Our liquid chromatography customers draw solvent from glass bottles that are poorly closed, so vapour gets out and dust gets in.
We want a safety cap for these bottles that holds the suction tubes, lets air in and keeps vapour back.

1. Volume: 20,000 complete caps a year. It is a mid-priced laboratory accessory. Whatever is thrown away regularly must be cheap.
2. It fits GL32 bottles (DIN 168, 4 mm pitch). Neck bores start at 17 mm, the sealing rim reaches 28.5 mm diameter, and 20 mm of neck is free below the rim.
3. It takes two suction tubes of 1/8 inch (3.2 mm), set to any depth and held there. They must not twist when the cap goes on or off. Customers with one tube must be able to close the unused place.
4. It admits 350 ml/min of air with the bottle no more than 0.1 bar below room pressure. Particles over 2 microns stay out.
5. It holds vapour up to 0.1 bar and releases it before 0.4 bar.
6. The air inlet ends in a female Luer lock to ISO 80369-7, for customers' drying tubes.
7. The air-cleaning function is renewed every six months. The user must see the elapsed time, without power, and be able to turn the display toward any side.
8. Solvents are methanol, acetonitrile and water, at 5 to 40 °C. Surfaces that liquid touches must not add traces to it.
9. Everything is done by hand. The bottle seals at 1.5 N m or less.
10. Bottles stand on 80 mm centres under a shelf: at most 90 mm from the cap's lower edge to its top, and 40 mm from the bottle's axis, tubes aside.
11. It takes a 10 N sideways knock at the top, and a 0.9 m fall off the bench.
12. We machine, mould, print, form sheet, join and pack in house. Outside firms supply rubber, glass, metalwork, springs, electronics, filters, films and labels.

# The design

**Keeping the tubes still**

The GL32 thread advances 4 mm a turn, so a one-piece cap would twist both tubes once for every 4 mm. Loose holes would let the tubes slip, but would also leak vapour. I split the cap instead: a core carries the tubes, and a screw cap turns round it.

The core goes in from below. Its 29.3 mm flange passes the thread crests at 29.75, and a 28.1 bead snaps through the cap's 27.7 opening. That is 0.4 mm of interference, or 1.4% of stretch if the cap takes it all. The shoulder is 2.5 thick in a 2.75 gap, so the cap turns with 0.25 mm of end play.

**Three ports over a 17 mm neck**

Two tubes and an air inlet need three openings. Building the air valve into the core would mean throwing the core away every six months. It also does not fit: a 20 mm chamber on a 27 mm core leaves 7 mm for two tube ports. So the valve is a separate unit on a stem, and screws into a port like the tube fittings. All three ports are alike (1/4-28 UNF), and a blind plug closes any of them.

The ports lie on a 14.3 mm circle, 12.4 apart. A straight tube then passes the chamber with 12.4 − 10 − 1.6 = 0.8 mm to spare. The tubes reach out to a circle of 14.3 + 3.2 = 17.5 mm about the neck's axis, too wide for the smallest neck. A 13.8 circle would only just enter it, and would halve the gap at the chamber. I keep 14.3 and cut a pocket, 14 across and 6 deep, under the core, so that the tubes can lean in by 0.25 mm each.

The chamber's underside starts 18.7 mm above the core. A fitting is 19.1 long and must rise 11.5 to leave its port; it does so under the chamber's sloping floor with about 2.5 mm spare.

**Sealing on glass with nothing but PTFE in contact**

A rubber gasket would touch the solvent. A plain PTFE face creeps and loses its load. So the core ends in a thin PTFE lip with a bought FKM O-ring, 23 x 2, behind it as the spring. The groove is 1.85 wide. When the lip has moved 0.25 mm, the gap is 1.6 and the ring is squeezed by 20%. A narrow neck then lands on the core's recessed underside. A 9 mm PTFE flange changes by about 9 × 35 × 0.00013 = 0.04 mm between 5 and 40 °C. PTFE's transition near 19 °C adds about 0.4% in length, another 0.04 mm. The lip's 0.25 mm of travel covers the 0.08 mm. Creep of the PTFE and set in the ring use up more of it; how much is to be tested.

**One nose that seals and grips**

A separate ferrule is one more piece to lose. The PFA fitting has its own nose, tapering 13° a side, in a seat of 20° a side, so the thin tip touches first. Half a turn moves it 0.45 mm, where the seat is 0.33 mm narrower. The 3.35 bore then closes toward 3.0 on a 3.2 tube, and seals inside and out. The shoulder stops it after a full turn; the second half turn is reserve for scatter and creep. The blind plug is the same fitting with a 1.5 mm web across its bore.

**Air in, vapour back, pressure out**

Inlet and relief valves in separate housings would need a fourth port. Four ports on this circle would be 10.1 apart, and the chamber would foul the tubes. One rubber piece does both jobs. Its slit beak opens inward under suction. Its flange runs on as a skirt, which lies bent up by 0.4 mm on a ring seat and lifts under bottle pressure. At 0.25 bar the ring between the 7.4 hub and the seat's 10.4 inner edge carries 42 mm² × 0.025 N/mm² = 1.05 N. The rubber is EPDM, 50 Shore A, because FKM swells in methanol and acetonitrile.

The narrowest plain passage is 2.1 mm across. At 350 ml/min the air moves there at 1.7 m/s, so the lips and the filter set the pressure loss.

The filter is a bought 1 micron PTFE disc on PP fleece, heat-sealed under the lid. The lid's foot lands on the filter support's rim, so the weld puts no load on the disc. Ribs on both sides back it in either flow direction.

**The slender stem**

The 1/4-28 thread limits the stem. A 10 N push at the Luer acts 44 mm above the first thread root. With a 5.24 mm root and a 2.15 bore that is 441 N mm / 13.7 mm³ = 32 MPa, about the yield of polypropylene. So a plain 6.4 shank fits the port's counterbore and a conical foot seats in its countersink. Both take part of the moment.

**Showing six months**

An electronic timer needs a battery. I buy an adhesive time indicator, 40 x 19, started by pressing its button. It sits on a clip that turns on the valve's neck. A flat flag would reach about 50 mm from the bottle's axis; sloped down at 70°, it reaches 34. The clip is PA6, which holds adhesive better than PP does.

**Making 20,000 a year**

- **Core:** PTFE cannot be injection moulded, so it is turned from rod, then drilled, milled and tapped. The lip is cut last, so no jaw grips it.
- **Screw cap:** moulded PP on an unscrewing core, with 72 grip ribs along the pull.
- **Fittings and plug:** moulded PFA. Slides form the thread, and the nose lies in unsplit steel.
- **Valve body, lid and support:** moulded PP, so that body and lid weld together.
- **Duckbill:** moulded shut by a rubber firm, then slit with a blade.
- **Clip:** moulded at its final angle.

**Order of assembly**

1. Stretch the ring into the core's groove and press the core up through the cap.
2. Seal the filter to the lid. Drop the duckbill and the support into the valve body and weld the lid down. Test opening pressure and back leak.
3. Screw in the fittings, loosely, and the valve.
4. Stick the indicator on the clip, pass the clip over the Luer lugs and turn it. Pack the plug alongside.

**Check against the brief**

1. Cost: not costed; the throwaway parts must be priced before release. The valve, filter and indicator are thrown away together; the PTFE core stays.
2. GL32 fit: skirt met, reaching about 18 mm below the rim where 20 is free. The thread is 32.3 / 29.75, so the 28.5 rim passes its crests; its fit on the glass is to be checked against DIN 168's limits. In a 17 mm neck the tubes have no clearance after leaning in by 0.25 mm each, so their passage is to be tested. On necks over 19.5 bore the recess gives no stop, and only the ring limits the lip's travel; its squeeze there at 1.5 N m must be worked out.
3. Tubes: twist is to be tested, since nothing keys the core to the glass and the cap's shoulder rubs on its flange; the plug closes the unused port, but its seal without a tube inside is unproven and needs a leak test. Grip is to be tested. A fitting must not be tightened without a tube. Ordinary flat-bottom ferrules do not suit these ports.
4. Air: to be tested. I estimate 0.04 bar across the lips at 400 ml/min, without the filter. Particle size is met, at 1 micron against 2.
5. Vapour and relief: to be tested. The estimate is 0.19 to 0.32 bar with the preload 0.1 mm off.
6. Luer lock: drawn with a 6% taper, 9.3 deep; mouldings must still be gauged and leak-tested to ISO 80369-7.
7. No power is needed, but six months isn't shown: the label's dyed oil runs faster when warm, and its error from 5 to 40 °C must be got from the supplier. Turning to any side: missed in part. With straight tubes the clip turns freely through about 165°; beyond that the tubes must be bent aside. Question for the buyer: is it enough if the user reaches the other sides by loosening the cap and turning the core, tubes and all, by up to (360 − 165) / 2, or about 100°, either way, which twists the tubes by as much? In two positions, half a turn apart, the clip's notches line up with the lugs, and only friction keeps it on; the notches must be narrowed to snap over the lugs.
8. Solvents: liquid meets PTFE and PFA, while PP and EPDM see vapour, from which condensate can drain back. Traces are to be tested. The FKM ring would swell if wetted, so drips must be wiped off the rim. That can't be left to the user: the ring must change to EPDM. The EPDM rules out hexane, toluene, THF and chlorinated solvents.
9. By hand: no tool is needed, but finger room at the 6.2 mm fitting heads, 12.4 from the valve's axis, is to be tested. So is the sealing torque; I estimate 1 N m.
10. Space: met, 81 mm high (limit 90) and 34 mm from the axis (limit 40).
11. Knock: to be tested; I estimate first yield near 14 N. Fall: missed if it lands on the valve, whose stem can break. The valve needs a thicker stem in a larger port of its own, with the size to be worked out and then proved by drops onto the valve; that takes finger room from the fittings, and the plug will no longer close that port. The model that follows still has the thin stem, and can't be released until this is changed.

One risk remains in tooling. PFA grades shrink by 2 to 5%, and the fitting tool assumes 2%, so the grade must be settled before steel is cut.

design.py (build123d, millimetres) builds the pieces and their assembly, and ends with product, the parts list, where each made piece names the folder of its shop programs. Its other words: bodies: what moves as one, the first standing still; joins: how the copies of a body hold; joints: a tree, each at 0 in the pose drawn; holds_by: the pair that keeps a setting, or hand, or load; flexible: thin and springy; stops: copies that meet at the end of a range; order: each copy with the way it comes from, and how far; show: about six seconds of the product at work; beside: lies by the product; part_of: the larger machine; limbs: a latch, tab or flap that bends as part of its piece; yearly: how many are made in a year; spec: the ratings, loads, sizes and flows of such a product; turn: leaves its place by turning.

FILE: design.py
from math import cos, radians, sin, tan

from build123d import *


DRAFT = 0.7  # degrees
LEAN = tan(radians(DRAFT))
UP = (Align.CENTER, Align.CENTER, Align.MIN)

# Screw cap
CAP_D, CAP_H, CAP_CHAMFER, CAP_FOOT = 37.5, 29.5, 1.0, 0.6
RIBS, RIB_DEPTH, RIB_CREST = 72, 0.45, 0.3
GL_D, GL_MINOR, GL_PITCH, GL_LENGTH = 32.3, 29.75, 4, 21  # GL32 thread, DIN 168
OPENING_D, SHOULDER_T = 27.7, 2.5

# Core
CORE_D, CORE_TOP, CORE_EDGE = 27, 38.5, 0.6
BEAD_D, BEAD_R, BEAD_RAMP = 28.1, 0.6, 20
JOURNAL_D, END_PLAY = OPENING_D - 0.3, 0.25
FLANGE_D, FLANGE_T = 29.3, 9  # passes the crests of the GL32 thread
RING_D, RING_CORD, GROOVE_W = 23, 2, 1.85  # O-ring 23 x 2, squeezed 20% when the bottle's rim lands on the recess
LIP_T, LIP_CHAMFER, RECESS_D, RECESS_H = 0.75, 0.4, RING_D + RING_CORD, 0.25  # sealing lip for the GL32 rim
UNDERCUT_D, UNDERCUT_W = 19.5, 1  # lengthens the lip's web and rounds its root
POCKET_D, POCKET_H = 14, 6  # lets the tubes bend inward, into a neck of 17 bore
FLANGE_Z = CAP_H - SHOULDER_T - CORE_TOP
BEAD_Z = FLANGE_Z + SHOULDER_T + END_PLAY
CORE_H = FLANGE_T - FLANGE_Z
RING_Z = LIP_T + GROOVE_W / 2 - CORE_H

# Ports, and the ends that screw into them
PORT_CIRCLE = 14.3
UNF_D, UNF_PITCH, UNF_DRILL = 6.35, 0.907, 5.5  # 1/4-28 UNF
PORT_DEPTH, TAP_DEPTH, PORT_BORE = 11, 9.6, 3.4  # 1/4-28 port for the cap's own one-piece fittings
SEAT_MOUTH, SEAT_ANGLE = 4.6, 20  # cone in the port's floor
GUIDE_D, GUIDE_DEPTH = 6.5, 2  # counterbore for the valve's plain shank
SCREW_DEPTH, ROOT_D, TIP_D, NOSE_ANGLE = 7.2, 5.3, 4.3, 13
NOSE_BITE = 0.04  # a side, as seated; a further half turn closes a fitting's bore onto the tube; the rest takes up scatter and creep
FITTING_TIGHT, VALVE_TIGHT = -360, -90  # degrees from seated to the stop
SEAT_DEPTH = PORT_DEPTH + (SEAT_MOUTH - PORT_BORE) / 2 / tan(radians(SEAT_ANGLE))
TIP_DEPTH = PORT_DEPTH + ((SEAT_MOUTH - TIP_D) / 2 + NOSE_BITE) / tan(radians(SEAT_ANGLE))
NOSE_DEPTH = PORT_DEPTH + UNF_PITCH * FITTING_TIGHT / 360
PILOT_DEPTH = SCREW_DEPTH + 0.6
PORTS = [(PORT_CIRCLE / 2 * cos(radians(a)), PORT_CIRCLE / 2 * sin(radians(a))) for a in (90, 210, 330)]

# Tube fitting, heights above the core
HEAD_AF, HEAD_Z, HEAD_H, HEAD_TAPER, THREAD_TOP = 6.2, 1.8, 5.8, 1.5, 0.4
FLUTE_R, FLUTE_DEPTH, FUNNEL_D = 1.8, 0.5, 4.4
TUBE_BORE = 3.35  # for 3.2 mm (1/8 inch) tube
PLUG_WEB_Z, PLUG_WEB_T = -4, 1.5

# Valve body, heights above the core
STEM_FOOT_D, STEM_D, STEM_BLEND = 7, 8, 2
STEM_Z = -UNF_PITCH * VALVE_TIGHT / 360  # tightened, the stem's foot sits in the port's countersink
SHANK_D = GUIDE_D - 0.1
CUP_D, CONE_Z, CUP_Z, RIM_Z, RIM_CHAMFER = 20, 18.7, 22.2, 32.2, 0.9
GRIP_DEPTH, GRIP_LONG, GRIP_SHORT = 0.7, (28.7, 22), (24.9, 26)  # panels: top, half angle
MOUTH_D, MOUTH_H = 17.5, 0.6
SOCKET_D, LEDGE_Z, LEDGE_D, FLOOR_T = 16.4, 28.3, 15, 1.7
AIR_BORE, THROAT_D = 2.1, 4.8
SEAT_Z, SEAT_D, SEAT_WALL = 26.4, 12.4, 1

# Duckbill, 50 Shore A: 0.04 bar of suction parts its lips for 400 ml/min; 0.2 to 0.3 bar in the bottle lifts its skirt off the ring seat
SKIRT_D, RUBBER_T, PRELOAD, HUB_D, HUB_T = 12.4, 0.9, 0.4, 7.4, 2
BEAK_D, BEAK_L, BARREL_L, BEAK_TIP = 5.6, 5.2, 1.2, 1.2
LIP_LAND, HOLLOW_TIP, SLIT_L = 0.6, 0.4, 3.6
SLIT = 0.005  # the blade takes no rubber away and the lips touch; its cut is drawn this wide
LIP_OPEN, SKIRT_OPEN = 3, 33  # degrees
HUB_Z = SEAT_Z - PRELOAD  # the seat bends the skirt up; it is drawn relaxed

# Filter and its support
FILTER_D, FILTER_T, FILTER_LAND, FILTER_RECESS = 14, 0.2, 1, 0.35
SUPPORT_D, SUPPORT_T, PLATE_T, CLAMP_W, GATE_FLAT = SOCKET_D - 0.3, 1.4, 1, 1, 0.3
SPIGOT_BORE, VENT_D, VENT_CIRCLE, FILTER_RIBS, FILTER_RIB_W = 5, 1.8, 12, 6, 0.8
LID_Z = LEDGE_Z + SUPPORT_T  # the weld ends when the lid's foot lands on the support's rim, over the body's ledge
FILTER_Z = LID_Z + FILTER_RECESS - FILTER_T

# Valve lid
DECK_Z, DECK_D, LID_WALL = 34.5, 14.2, 1.5
LID_D = SOCKET_D + 0.3  # the shear weld melts this interference
LID_PILOT_D, LID_PILOT_H = SOCKET_D - 0.1, 0.6
LUER_Z, NECK_D, NECK_BLEND, LUG_H, LUG_RAMP = 42.3, 6.2, 0.3, 1.7, 15
LUER_MOUTH, LUER_TAPER, LUG_D, LUG_W = 4.3, 0.06, 7.8, 3  # female Luer lock, ISO 80369-7

# Indicator clip and time indicator
CLIP_W, CLIP_T, CLIP_BACK, CLIP_REACH, CLIP_LEG = 19.5, 1.2, 3.8, 11, 42
CLIP_SLOPE, CLIP_TURN, CLIP_BEND, CLIP_CORNER = 70, -24, 0.6, 2.5
CLIP_HOLE, LUG_PLAY, LEAF_PRESS = NECK_D + 0.05, 0.3, 0.15
CLIP_LIFT = LUER_Z - LUG_H - DECK_Z - CLIP_T
LABEL_L, LABEL_W, LABEL_T = 40, 19, 0.5
WINDOW_L, WINDOW_W, WINDOW_X, WINDOW_DEPTH = 17.5, 6.5, -7.7, 0.3
BUTTON_D, BUTTON_H, BUTTON_X = 12.5, 2.2, 11.5


def turned(outline):
    """Revolves an outline of (radius, height) points about Z; a third number rounds that corner."""
    with BuildPart(mode=Mode.PRIVATE) as body:
        with BuildSketch(Plane.XZ) as section:
            Polygon(*[p[:2] for p in outline], align=None)
            for r, z, radius in (p for p in outline if len(p) == 3):
                fillet(section.vertices().sort_by_distance((r, z))[0], radius)
        revolve(axis=Axis.Z)
    return body.part


def screw_end():
    """Outline of the sealing nose, its shoulder and the start of the 1/4-28 thread, from the tip up."""
    root = TIP_D / 2 + (TIP_DEPTH - NOSE_DEPTH) * tan(radians(NOSE_ANGLE))
    return [(TIP_D / 2, -TIP_DEPTH), (root, -NOSE_DEPTH), (ROOT_D / 2 - (NOSE_DEPTH - PILOT_DEPTH) * LEAN, -NOSE_DEPTH),
            (ROOT_D / 2, -PILOT_DEPTH), (UNF_D / 2, -SCREW_DEPTH)]


def make_screw_cap():
    # The skirt has draft
    r, top_r, under = CAP_D / 2, CAP_D / 2 - CAP_H * LEAN, CAP_H - SHOULDER_T
    rib = [Vector(r, -RIB_CREST / 2), Vector(r, RIB_CREST / 2), Vector(r - RIB_DEPTH, 0).rotate(Axis.Z, 180 / RIBS)]
    ribs = [p.rotate(Axis.Z, 360 * k / RIBS) for k in range(RIBS) for p in rib]
    with BuildPart() as cap:
        for z, size in ((0, 1), (CAP_H, top_r / r)):
            with BuildSketch(Plane.XY.offset(z)):
                Polygon(*[p * size for p in ribs], align=None)
        loft(ruled=True)
        # Chamfers across the ribs' ends
        add(turned([(top_r - CAP_CHAMFER, CAP_H), (top_r + 1, CAP_H - CAP_CHAMFER - 1), (top_r + 1, CAP_H)]), mode=Mode.SUBTRACT)
        add(turned([(r - CAP_FOOT, 0), (r + 1, 0), (r + 1, CAP_FOOT + 1)]), mode=Mode.SUBTRACT)
        # Thread, room for the flange, and the opening with a lead-in for the bead
        add(turned([(0, 0), (GL_D / 2 + 0.4, 0), (GL_D / 2, 0.4), (GL_D / 2, GL_LENGTH), (GL_MINOR / 2, under - 2.5),
                    (GL_MINOR / 2 - 0.03, under, 0.2), (OPENING_D / 2 + 0.1, under), (OPENING_D / 2, under + 0.3),
                    (OPENING_D / 2, CAP_H), (0, CAP_H)]), mode=Mode.SUBTRACT)
    return cap.part


def bead_points():
    """The bead from the top down: foot of its ramp, start of its round, crest."""
    a, crest_z = radians(BEAD_RAMP), BEAD_Z + 0.4
    r, z = BEAD_D / 2 - BEAD_R * (1 - cos(a)), crest_z + BEAD_R * sin(a)
    return (CORE_D / 2, z + (r - CORE_D / 2) / tan(a)), (r, z), (BEAD_D / 2, crest_z)


def make_core():
    r = CORE_D / 2
    foot, knee, crest = bead_points()
    with BuildPart() as core:
        with BuildSketch(Plane.XZ) as section:
            with BuildLine():
                Polyline(knee, foot, (r, 0), (0, 0), (0, -CORE_H), (FLANGE_D / 2 - LIP_CHAMFER, -CORE_H), (FLANGE_D / 2, LIP_CHAMFER - CORE_H),
                         (FLANGE_D / 2, FLANGE_Z), (JOURNAL_D / 2, FLANGE_Z), (JOURNAL_D / 2, BEAD_Z), (BEAD_D / 2, BEAD_Z), crest)
                RadiusArc(knee, crest, BEAD_R)
            make_face()
            fillet(section.vertices().group_by(Axis.Y)[-1].sort_by(Axis.X)[-1], CORE_EDGE)
        revolve(axis=Axis.Z)
        # The ring's groove leaves a lip, which stands proud of the underside and bends under the bottle's rim
        with BuildSketch(Plane.XZ):
            with Locations((RING_D / 2, LIP_T - CORE_H)):
                Rectangle(r, GROOVE_W, align=Align.MIN)
            with Locations((UNDERCUT_D / 2, LIP_T - CORE_H)):
                SlotOverall(r, UNDERCUT_W, align=Align.MIN)
        revolve(axis=Axis.Z, mode=Mode.SUBTRACT)
        # The recess ends the lip's travel, and the pocket opens the bores inward
        with Locations((0, 0, -CORE_H)):
            add(turned([(0, 0), (RECESS_D / 2, 0), (RECESS_D / 2 - 2 * RECESS_H, RECESS_H), (0, RECESS_H)]), mode=Mode.SUBTRACT)
            Cylinder(POCKET_D / 2, POCKET_H, align=UP, mode=Mode.SUBTRACT)
        # Three like ports: through bore, cone seat, flat floor as the fittings' stop, thread, counterbore and countersink
        port = turned([(0, 0), (0, -CORE_H), (PORT_BORE / 2, -CORE_H), (PORT_BORE / 2, -SEAT_DEPTH), (SEAT_MOUTH / 2, -PORT_DEPTH),
                       (UNF_DRILL / 2, -PORT_DEPTH), (UNF_DRILL / 2, -TAP_DEPTH), (UNF_D / 2, -TAP_DEPTH), (UNF_D / 2, -GUIDE_DEPTH),
                       (GUIDE_D / 2, -GUIDE_DEPTH), (GUIDE_D / 2, (GUIDE_D - STEM_FOOT_D) / 2), (STEM_FOOT_D / 2, 0)])
        with Locations(*PORTS):
            add(port, mode=Mode.SUBTRACT)
    return core.part


def make_seal_ring():
    # Ring and lip are drawn relaxed; off the bottle the ring bows the lip out by about 0.1
    with BuildPart() as ring:
        Torus((RING_D + RING_CORD) / 2, RING_CORD / 2)
    return ring.part


def make_fitting():
    top, flat = HEAD_Z + HEAD_H, HEAD_AF / 2
    with BuildPart() as fitting:
        with BuildSketch(Plane.XY.offset(HEAD_Z)):
            RegularPolygon(flat, 6, major_radius=False)
        extrude(amount=HEAD_H, taper=HEAD_TAPER)
        add(turned([(flat - 0.3, top), (flat + 1, top - 0.6), (flat + 1, top)]), mode=Mode.SUBTRACT)
        # Finger flutes in four of the six flats
        for a in (30, 150, 210, 330):
            with Locations(Rot(0, 0, a) * Pos(flat + FLUTE_R - FLUTE_DEPTH, 0, HEAD_Z + 1.7) * Rot(0, -DRAFT, 0)):
                Sphere(FLUTE_R, mode=Mode.SUBTRACT)
                Cylinder(FLUTE_R, HEAD_H, align=UP, mode=Mode.SUBTRACT)
        add(turned([(0, -TIP_DEPTH), *screw_end(), (UNF_D / 2, THREAD_TOP), (ROOT_D / 2, THREAD_TOP + 0.4), (ROOT_D / 2, HEAD_Z), (0, HEAD_Z)]))
        # The bore is closest at the tip, and has a funnel for the tube
        add(turned([(0, -TIP_DEPTH), (TUBE_BORE / 2, -TIP_DEPTH), (TUBE_BORE / 2 + 0.2, top - 1.1), (FUNNEL_D / 2, top), (0, top)]), mode=Mode.SUBTRACT)
    return fitting.part


def make_blind_plug():  # shuts a port that has no tube
    body = make_fitting()
    with BuildPart() as plug:
        add(body)
        with Locations((0, 0, PLUG_WEB_Z)):
            Cylinder(ROOT_D / 2, PLUG_WEB_T, align=UP)
        # Under the web the bore widens toward the tip
        add(turned([(TUBE_BORE / 2, -TIP_DEPTH), (TIP_D / 2, PLUG_WEB_Z), (TUBE_BORE / 2 - 0.1, PLUG_WEB_Z)]))
    return plug.part


def floor_z(r):
    """Height of the valve chamber's conical floor."""
    return CONE_Z + FLOOR_T + (2 * r - STEM_D) * (CUP_Z - CONE_Z) / (CUP_D - STEM_D)


def make_valve_body():
    r, socket, ledge, seat_r, well_z = CUP_D / 2, SOCKET_D / 2, LEDGE_D / 2, SEAT_D / 2, CONE_Z + FLOOR_T
    # The plain shank and the conical foot bear in the port's mouth, and take side loads off the thread's root
    shank = [(UNF_D / 2, STEM_Z - GUIDE_DEPTH), (SHANK_D / 2, STEM_Z - GUIDE_DEPTH + 0.2), (SHANK_D / 2, STEM_Z - (STEM_FOOT_D - SHANK_D) / 2)]
    outside = [(STEM_FOOT_D / 2, STEM_Z), (STEM_D / 2, CONE_Z, STEM_BLEND), (r - 0.1, CUP_Z),
               (r, RIM_Z - RIM_CHAMFER), (r - RIM_CHAMFER, RIM_Z), (MOUTH_D / 2, RIM_Z), (MOUTH_D / 2, RIM_Z - MOUTH_H)]
    # Socket for the lid, ledge for the support, ring seat for the skirt, well for the beak and air bore
    inside = [(socket + 0.1, RIM_Z - MOUTH_H), (socket + 0.03, RIM_Z - MOUTH_H - 0.1), (socket - 0.02, LEDGE_Z), (ledge, LEDGE_Z),
              (ledge - 0.1, floor_z(ledge), 0.3), (seat_r + 0.1, floor_z(seat_r), 0.3), (seat_r, SEAT_Z), (seat_r - SEAT_WALL, SEAT_Z, 0.1),
              (seat_r - SEAT_WALL - 0.1, well_z, 0.4), (THROAT_D / 2, well_z, 0.4),
              (THROAT_D / 2 - 0.6, 3), (AIR_BORE / 2, 0), (AIR_BORE / 2 + TIP_DEPTH * LEAN, -TIP_DEPTH)]
    with BuildPart() as body:
        add(turned(screw_end() + shank + outside + inside))
        # Six sunk grip panels with sloping tops, short at front and back
        for a in range(30, 360, 60):
            z, half = GRIP_SHORT if a % 180 == 90 else GRIP_LONG
            with BuildPart(mode=Mode.SUBTRACT):
                with BuildSketch(Plane.XY.offset(CONE_Z)):
                    Polygon((0, 0), *[Vector(CUP_D, 0).rotate(Axis.Z, a + side) for side in (-half, half)], align=None)
                extrude(amount=RIM_Z - CONE_Z, taper=DRAFT)
                add(turned([(r - GRIP_DEPTH - (z - CONE_Z) * LEAN, CONE_Z), (r + 1, CONE_Z), (r + 1, z + 1), (r - GRIP_DEPTH, z - GRIP_DEPTH)]), mode=Mode.INTERSECT)
        # Four ribs centre the duckbill and catch it under suction; at rest they stand clear, so the skirt bears evenly
        for a in range(45, 360, 90):
            inner, outer, top = BEAK_D / 2 + 0.15, seat_r - SEAT_WALL / 2, HUB_Z - 0.3
            with BuildSketch(Plane.XY.offset(top).rotated((0, 0, a))):
                with Locations(((inner + outer) / 2, 0)):
                    Rectangle(outer - inner, SEAT_WALL)
            extrude(amount=well_z - top, taper=-DRAFT)
    return body.part


def beak(d, tip, length, top):
    """A barrel that narrows to a chisel edge."""
    with BuildPart(mode=Mode.PRIVATE) as wedge:
        with BuildSketch(Plane.YZ):
            side = [(tip / 2, -length), (d / 2 + 0.1, -BARREL_L), (d / 2 + 0.1, top)]
            Polygon(*side, *[(-y, z) for y, z in side[::-1]], align=None)
        extrude(amount=d, both=True)
        Cylinder(d / 2, 3 * BEAK_L, mode=Mode.INTERSECT)
    return wedge.part


def duckbill_blank():
    """The duckbill as moulded, with its beak shut."""
    with BuildPart() as blank:
        Cylinder(SKIRT_D / 2, RUBBER_T, align=UP)
        Cylinder(HUB_D / 2, HUB_T, align=UP)
        add(beak(BEAK_D, BEAK_TIP, BEAK_L, 0))
        add(beak(BEAK_D - 2 * RUBBER_T, HOLLOW_TIP, BEAK_L - LIP_LAND, HUB_T), mode=Mode.SUBTRACT)
    return blank.part


def make_duckbill():
    blank = duckbill_blank()
    with BuildPart() as duckbill:
        add(blank)
        Box(SLIT_L, SLIT, 3 * BEAK_L, mode=Mode.SUBTRACT)
    return duckbill.part


def make_filter_support():
    r = SUPPORT_D / 2
    with BuildPart() as support:
        Cylinder(r, SUPPORT_T, align=UP)
        # The rim stops the lid; the ribs back the filter under suction
        with BuildSketch(Plane.XY.offset(PLATE_T)):
            Circle(r - CLAMP_W)
            with PolarLocations(r / 2, FILTER_RIBS, 180 / FILTER_RIBS):
                Rectangle(r, FILTER_RIB_W, mode=Mode.SUBTRACT)
        extrude(amount=SUPPORT_T, mode=Mode.SUBTRACT)
        # The spigot holds the duckbill's hub down, and so preloads the skirt
        with BuildSketch():
            Circle(HUB_D / 2)
        extrude(amount=HUB_Z + HUB_T - LEDGE_Z)
        Hole(SPIGOT_BORE / 2)
        # The vents reach past the skirt's edge, so that it cannot cover them
        with PolarLocations(VENT_CIRCLE / 2, FILTER_RIBS):
            Hole(VENT_D / 2)
        # A flat keeps the gate's stub off the body's wall
        with Locations((r, 0, 0)):
            Box(2 * GATE_FLAT, r, SUPPORT_T, align=UP, mode=Mode.SUBTRACT)
    return support.part


def make_filter():
    with BuildPart() as disc:
        Cylinder(FILTER_D / 2, FILTER_T, align=UP)
    return disc.part


def make_valve_lid():
    r, rim, deck, top = LID_D / 2, RIM_Z - LID_Z, DECK_Z - LID_Z, LUER_Z - LID_Z
    under, pilot, recess, land, root = deck - LID_WALL, LID_PILOT_D / 2, FILTER_D / 2 + 0.15, FILTER_D / 2 - FILTER_LAND, NECK_D / 2 - 0.6
    with BuildPart() as lid:
        # Two Luer lock lugs, each with a ramp under its leading half
        with BuildPart(mode=Mode.PRIVATE) as lug:
            add(turned([(root, -LUG_H - 0.3), (LUG_D / 2, 0.4 - LUG_H), (LUG_D / 2, -0.5), (root, -0.1)]))
            add(turned([(0, -3.3), (LUG_D, 0.6), (0, 2)]), rotation=(LUG_RAMP, 0, 0), mode=Mode.INTERSECT)
            Box(LUG_D, LUG_W, top, align=(Align.MIN, Align.CENTER, Align.CENTER), mode=Mode.INTERSECT)
        with Locations((0, 0, top)), PolarLocations(0, 2):
            add(lug.part)
        # Land and recess for the filter, foot, pilot and weld skirt
        skirt = [(land, FILTER_RECESS), (recess, FILTER_RECESS), (recess, 0), (pilot - 0.1, 0), (pilot, 0.1), (pilot, LID_PILOT_H), (r, LID_PILOT_H)]
        # Cone, deck and neck with the Luer taper
        add(turned([*skirt, (r, rim), (DECK_D / 2, deck, 0.4), (NECK_D / 2, deck, NECK_BLEND), (NECK_D / 2, top - 0.15), (NECK_D / 2 - 0.15, top),
                    (LUER_MOUTH / 2, top), ((LUER_MOUTH - LUER_TAPER * (top - under)) / 2, under), (land - 0.1, under, 0.5)]))
        # Ribs back the filter when the valve relieves
        with BuildSketch(Plane.XY.offset(under)):
            with PolarLocations(root, FILTER_RIBS):
                Rectangle(land + 0.2 - root, FILTER_RIB_W, align=(Align.MIN, Align.CENTER))
        extrude(amount=FILTER_RECESS + 0.1 - under, taper=DRAFT)
    return lid.part


def clip_face():
    """The clip's sloping face: origin at the bend, X down the slope."""
    return Pos(CLIP_REACH, 0, CLIP_T) * Rot(0, CLIP_SLOPE, 0)


def make_indicator_clip():
    a = radians(CLIP_SLOPE)
    knee, inner_knee = Vector(CLIP_REACH, CLIP_T), Vector(CLIP_REACH - CLIP_T * tan(a / 2), 0)
    end = knee + Vector(cos(a), -sin(a)) * CLIP_LEG
    with BuildPart() as clip:
        with BuildSketch(Plane.XZ) as section:
            Polygon((-CLIP_BACK, 0), inner_knee, end - Vector(sin(a), cos(a)) * CLIP_T, end, knee, (-CLIP_BACK, CLIP_T), align=None)
            fillet(section.vertices().sort_by_distance(inner_knee)[0], CLIP_BEND)
            fillet(section.vertices().sort_by_distance(knee)[0], CLIP_BEND + CLIP_T)
        extrude(amount=CLIP_W / 2, both=True)
        fillet(clip.edges().filter_by(lambda e: abs(e.length - CLIP_T) < 1e-4), CLIP_CORNER)
        # Two notches pass the Luer lugs; the straight back of the D-shaped eye is a leaf that presses on the neck
        with BuildSketch() as eye:
            Circle((LUG_D + LUG_PLAY) / 2)
            Rectangle(LUG_W + LUG_PLAY, CLIP_W, mode=Mode.INTERSECT)
            Circle(CLIP_HOLE / 2)
            split(bisect_by=Plane.YZ.offset(-LUG_W / 2 - LUG_PLAY))
            Rectangle(NECK_D / 2 - LEAF_PRESS, CLIP_HOLE, align=(Align.MAX, Align.CENTER))
            fillet(eye.vertices().group_by(Axis.X)[0], 0.5)
        extrude(amount=CLIP_T, mode=Mode.SUBTRACT)
        Cone(CLIP_HOLE / 2 + NECK_BLEND, CLIP_HOLE / 2 - NECK_BLEND, 2 * NECK_BLEND, align=UP, mode=Mode.SUBTRACT)
    return clip.part


def make_time_indicator():
    start, edge = WINDOW_X + WINDOW_L / 2, WINDOW_W / 2
    with BuildPart() as label:
        with BuildSketch():
            RectangleRounded(LABEL_L, LABEL_W, CLIP_CORNER)
        extrude(amount=LABEL_T)
        # Window with the start ticks and the pointers for one and three months
        with BuildSketch(Plane.XY.offset(LABEL_T)):
            with Locations((WINDOW_X, 0)):
                Rectangle(WINDOW_L, WINDOW_W)
            with Locations((start - 1.3, edge), (start - 1.3, -edge)):
                Rectangle(0.4, 2.6, mode=Mode.SUBTRACT)
            with Locations((start - 8, edge), (start - 12.7, -edge)):
                Polygon((0.9, 0), (0, 1.6), (-0.9, 0), (0, -1.6), mode=Mode.SUBTRACT)
        extrude(amount=-WINDOW_DEPTH, mode=Mode.SUBTRACT)
        # Blister button
        with BuildSketch(Plane.XZ):
            with BuildLine():
                rim, crown = (BUTTON_X + BUTTON_D / 2, LABEL_T), (BUTTON_X, LABEL_T + BUTTON_H)
                Polyline(crown, (BUTTON_X, LABEL_T), rim)
                TangentArc(crown, rim, tangent=(1, 0))
            make_face()
        revolve(axis=Axis((BUTTON_X, 0, 0), (0, 0, 1)))
    return label.part


VALVE = Pos(*PORTS[0], CORE_TOP)
CLIP = VALVE * Pos(0, 0, DECK_Z) * Rot(0, 0, CLIP_TURN)

if __name__ == "__main__":
    fitting = make_fitting()
    assembly = Compound(children=[
        Pos(0, 0, CORE_TOP) * make_core(),  # Core-1
        Pos(0, 0, CORE_TOP + RING_Z) * make_seal_ring(),  # Seal ring-1
        Pos(0, 0, 0) * make_screw_cap(),  # Screw cap-1
        *[Pos(x, y, CORE_TOP) * fitting for x, y in PORTS[1:]],  # Fitting
        VALVE * make_valve_body(),  # Valve body-1
        VALVE * Pos(0, 0, HUB_Z) * make_duckbill(),  # Duckbill-1
        VALVE * Pos(0, 0, LEDGE_Z) * make_filter_support(),  # Filter support-1
        VALVE * Pos(0, 0, FILTER_Z) * make_filter(),  # Filter-1
        VALVE * Pos(0, 0, LID_Z) * make_valve_lid(),  # Valve lid-1
        CLIP * make_indicator_clip(),  # Indicator clip-1
        CLIP * clip_face() * Pos(CLIP_LEG - LABEL_L / 2 - (CLIP_W - LABEL_W) / 2, 0, 0) * make_time_indicator(),  # Time indicator-1
        Pos(0, CAP_D / 2 + HEAD_AF, HEAD_Z + HEAD_H) * Rot(180, 0, 0) * make_blind_plug(),  # Blind plug-1
    ])


def thread(male, d, pitch, z0, z1, at=(0, 0)):
    return {"male": male, "d": d, "pitch": pitch, "from": [*at, z0], "to": [*at, z1]}


def port_screw(name, copy, port, tight):
    # The nose seats at 0 and is squeezed from there to the stop; thread and cone friction hold it
    return {"name": name, "type": "screw", "on": "core", "moves": name, "at": [*port, CORE_TOP], "axis": [0, 0, 1],
            "pitch": UNF_PITCH, "range": [tight, 15 * 360], "comes_out": True, "holds_by": [copy, "Core-1"]}


def lip(name, side):
    half = BEAK_D / 2 + 0.1
    return {"name": name, "of": "Duckbill-1", "box": [[-half, min(0, side * half), -BEAK_L - 0.1], [half, max(0, side * half), -BARREL_L]],
            "at": (VALVE * Pos(0, side * (BEAK_D - RUBBER_T) / 2, HUB_Z - BARREL_L)).position, "axis": [side, 0, 0], "range": [0, LIP_OPEN]}


product = {
    "name": "Solvent bottle safety cap GL32",
    "yearly": 20000,
    "part_of": "solvent bottle",
    "pieces": {
        "Core": {"folder": "core", "material": "PTFE", "finish": "#e6e5e0 plastic",
                 "threads": [thread(False, UNF_D, UNF_PITCH, -GUIDE_DEPTH, -TAP_DEPTH, p) for p in PORTS]},
        "Screw cap": {"folder": "screw_cap", "material": "PP", "finish": "#1f55b0 plastic",
                      "threads": [thread(False, GL_D, GL_PITCH, 0, GL_LENGTH)]},
        "Fitting": {"folder": "fitting", "material": "PFA", "finish": "#1c4ca8 plastic",
                    "threads": [thread(True, UNF_D, UNF_PITCH, THREAD_TOP, -SCREW_DEPTH)]},
        "Blind plug": {"folder": "blind_plug", "material": "PFA", "finish": "#eef0f0 plastic",
                       "threads": [thread(True, UNF_D, UNF_PITCH, THREAD_TOP, -SCREW_DEPTH)]},
        "Valve body": {"folder": "valve_body", "material": "PP", "finish": "#a81c38 plastic",
                       "threads": [thread(True, UNF_D, UNF_PITCH, STEM_Z - GUIDE_DEPTH, -SCREW_DEPTH)]},
        "Valve lid": {"folder": "valve_lid", "material": "PP", "finish": "#a81c38 plastic"},
        "Filter support": {"folder": "filter_support", "material": "PP", "finish": "#a81c38 plastic"},
        "Duckbill": {"folder": "duckbill", "material": "rubber EPDM", "finish": "black rubber"},
        "Indicator clip": {"folder": "indicator_clip", "material": "PA6", "finish": "clear", "flexible": True},
        "Seal ring": {"bought": f"ORING {RING_D}x{RING_CORD}", "material": "rubber FKM", "finish": "black rubber"},
        "Filter": {"bought": f"porous PTFE filter membrane disc {FILTER_D} x {FILTER_T} on PP fleece, 1 micron", "material": "PTFE",
                   "finish": "white plastic", "grams": 0.03},
        "Time indicator": {"bought": "self-adhesive elapsed-time indicator label 40 x 19, 6 months", "material": "PET",
                           "finish": "#3570e0 plastic", "grams": 0.5},  # a laminate of films, wick and dyed oil
    },
    "bodies": {
        "core": ["Core-1", "Seal ring-1"],
        "cap": ["Screw cap-1"],
        "left fitting": ["Fitting-1"],
        "right fitting": ["Fitting-2"],
        "valve": ["Valve body-1", "Duckbill-1", "Filter support-1", "Filter-1", "Valve lid-1"],
        "clip": ["Indicator clip-1", "Time indicator-1"],
    },
    "joins": [
        ["Valve lid-1", "Valve body-1", "weld"],  # ultrasonic shear weld
        ["Filter-1", "Valve lid-1", "weld"],  # the PP fleece is heat-sealed to the land all round
        ["Time indicator-1", "Indicator clip-1", "glue"],  # the label's own adhesive
        ["Screw cap-1", "Core-1", "snap"],
    ],
    "joints": [
        # On a bottle the cap also travels 4 a turn and takes the core with it
        {"name": "cap", "type": "hinge", "on": "core", "moves": "cap", "at": [0, 0, CAP_H - SHOULDER_T / 2], "axis": [0, 0, 1]},
        port_screw("valve", "Valve body-1", PORTS[0], VALVE_TIGHT),
        port_screw("left fitting", "Fitting-1", PORTS[1], FITTING_TIGHT),
        port_screw("right fitting", "Fitting-2", PORTS[2], FITTING_TIGHT),
        {"name": "swivel", "type": "turn-slide", "on": "valve", "moves": "clip", "at": [*PORTS[0], CORE_TOP + DECK_Z + CLIP_T / 2], "axis": [0, 0, 1],
         "range": [0, CLIP_LIFT], "holds_by": ["Indicator clip-1", "Valve lid-1"]},
    ],
    "stops": [
        {"joint": "valve", "at": VALVE_TIGHT, "between": ["Valve body-1", "Core-1"]},  # foot in the countersink
        {"joint": "left fitting", "at": FITTING_TIGHT, "between": ["Fitting-1", "Core-1"]},  # shoulder on the port's floor
        {"joint": "right fitting", "at": FITTING_TIGHT, "between": ["Fitting-2", "Core-1"]},
        *[{"joint": "swivel.slide", "at": at, "between": ["Indicator clip-1", "Valve lid-1"]} for at in (0, CLIP_LIFT)],  # deck and lugs
    ],
    "limbs": [
        lip("front lip", -1), lip("rear lip", 1),  # the lips bow apart and stay joined at their ends
        {"name": "relief", "of": "Duckbill-1", "box": [[HUB_D / 2 + 0.1, -SKIRT_D, -1], [SKIRT_D, SKIRT_D, RUBBER_T + 1]],
         "at": (VALVE * Pos(HUB_D / 2 + 0.1, 0, HUB_Z + RUBBER_T)).position, "axis": [0, -1, 0], "range": [0, SKIRT_OPEN]},
    ],
    "order": [
        {"put": ["Core-1"]},
        {"put": ["Seal ring-1"], "from": [0, 0, -1], "travel": 6},  # stretched over the lip on a cone
        {"put": ["Screw cap-1"], "from": [0, 0, 1], "travel": 42},  # pressed over the bead, with the core supported inside its lip
        {"put": ["Fitting-1", "Fitting-2"], "from": [0, 0, 1], "travel": 20},  # screwed in
        {"group": "lid", "steps": [
            {"put": ["Valve lid-1"]},
            {"put": ["Filter-1"], "from": [0, 0, -1], "travel": 8},
        ]},
        {"group": "air valve", "steps": [
            {"put": ["Valve body-1"]},
            {"put": ["Duckbill-1"], "from": [0, 0, 1], "travel": 15},
            {"put": ["Filter support-1"], "from": [0, 0, 1], "travel": 10},
            {"put": ["@lid"], "from": [0, 0, 1], "travel": 8},
        ]},
        {"put": ["@air valve"], "from": [0, 0, 1], "travel": 28},  # screwed in
        {"group": "indicator", "steps": [
            {"put": ["Indicator clip-1"]},
            {"put": ["Time indicator-1"], "from": Plane(CLIP * clip_face()).z_dir, "travel": 10},
        ]},
        {"put": ["@indicator"], "turn": {"at": CLIP.position, "axis": [0, 0, 1], "angle": -90 - CLIP_TURN}, "from": [0, 0, 1], "travel": 50},
        {"put": ["Blind plug-1"], "from": [0, 1, 0], "travel": 10},
    ],
    "beside": ["Blind plug-1"],
    "show": [
        {"move": {"left fitting": 540, "right fitting": 540}, "seconds": 1},
        {"move": {"cap": -360}, "seconds": 1.5},
        {"move": {"left fitting": 0, "right fitting": 0}, "seconds": 1},
        {"move": {"swivel.turn": -60}, "seconds": 1},
        {"move": {"front lip": LIP_OPEN, "rear lip": LIP_OPEN}, "seconds": 0.6},
        {"move": {"front lip": 0, "rear lip": 0, "swivel.turn": 0}, "seconds": 1},
    ],
    "spec": {
        "size": [None, None, 81],
        "mates": [["Screw cap-1", "GL32 cap", [0, 0, 0], [0, 0, -1]],
                  ["Valve lid-1", "Luer lock female", [*PORTS[0], CORE_TOP + LUER_Z], [0, 0, 1]],
                  *[["Core-1", "1/4-28 UNF", [*p, CORE_TOP], [0, 0, 1]] for p in PORTS]],
        "wetted": ["Core-1", "Fitting-1", "Fitting-2", "Blind plug-1", "Valve body-1", "Duckbill-1", "Filter support-1", "Filter-1", "Valve lid-1"],
        "meets": ["methanol", "acetonitrile", "water"],
        "bar": 0.3,
        "range_c": [5, 40],
        "drop_mm": 900,
        "loads": [{"in": "Valve body-1", "bar": 0.3}],
        "flows": [{"of": "air", "bar": 0.1, "in": [*PORTS[0], CORE_TOP + LUER_Z - 1], "out": [*PORTS[0], CORE_TOP - CORE_H + 1],
                   "open": {"front lip": LIP_OPEN, "rear lip": LIP_OPEN}, "shut": {"front lip": 0, "rear lip": 0}},
                  {"of": "air", "bar": 0.3, "in": [*PORTS[0], CORE_TOP - CORE_H + 1], "out": [*PORTS[0], CORE_TOP + LUER_Z - 1],
                   "open": {"relief": SKIRT_OPEN}, "shut": {"relief": 0}},
                  # The solvent runs inside the user's tubes, which pass through these bores
                  *[{"of": "solvent", "bar": 0.1, "in": [*p, CORE_TOP - CORE_H + 1], "out": [*p, CORE_TOP + HEAD_Z + HEAD_H - 1], "bore": 3.2}
                    for p in PORTS[1:]]],
    },
}
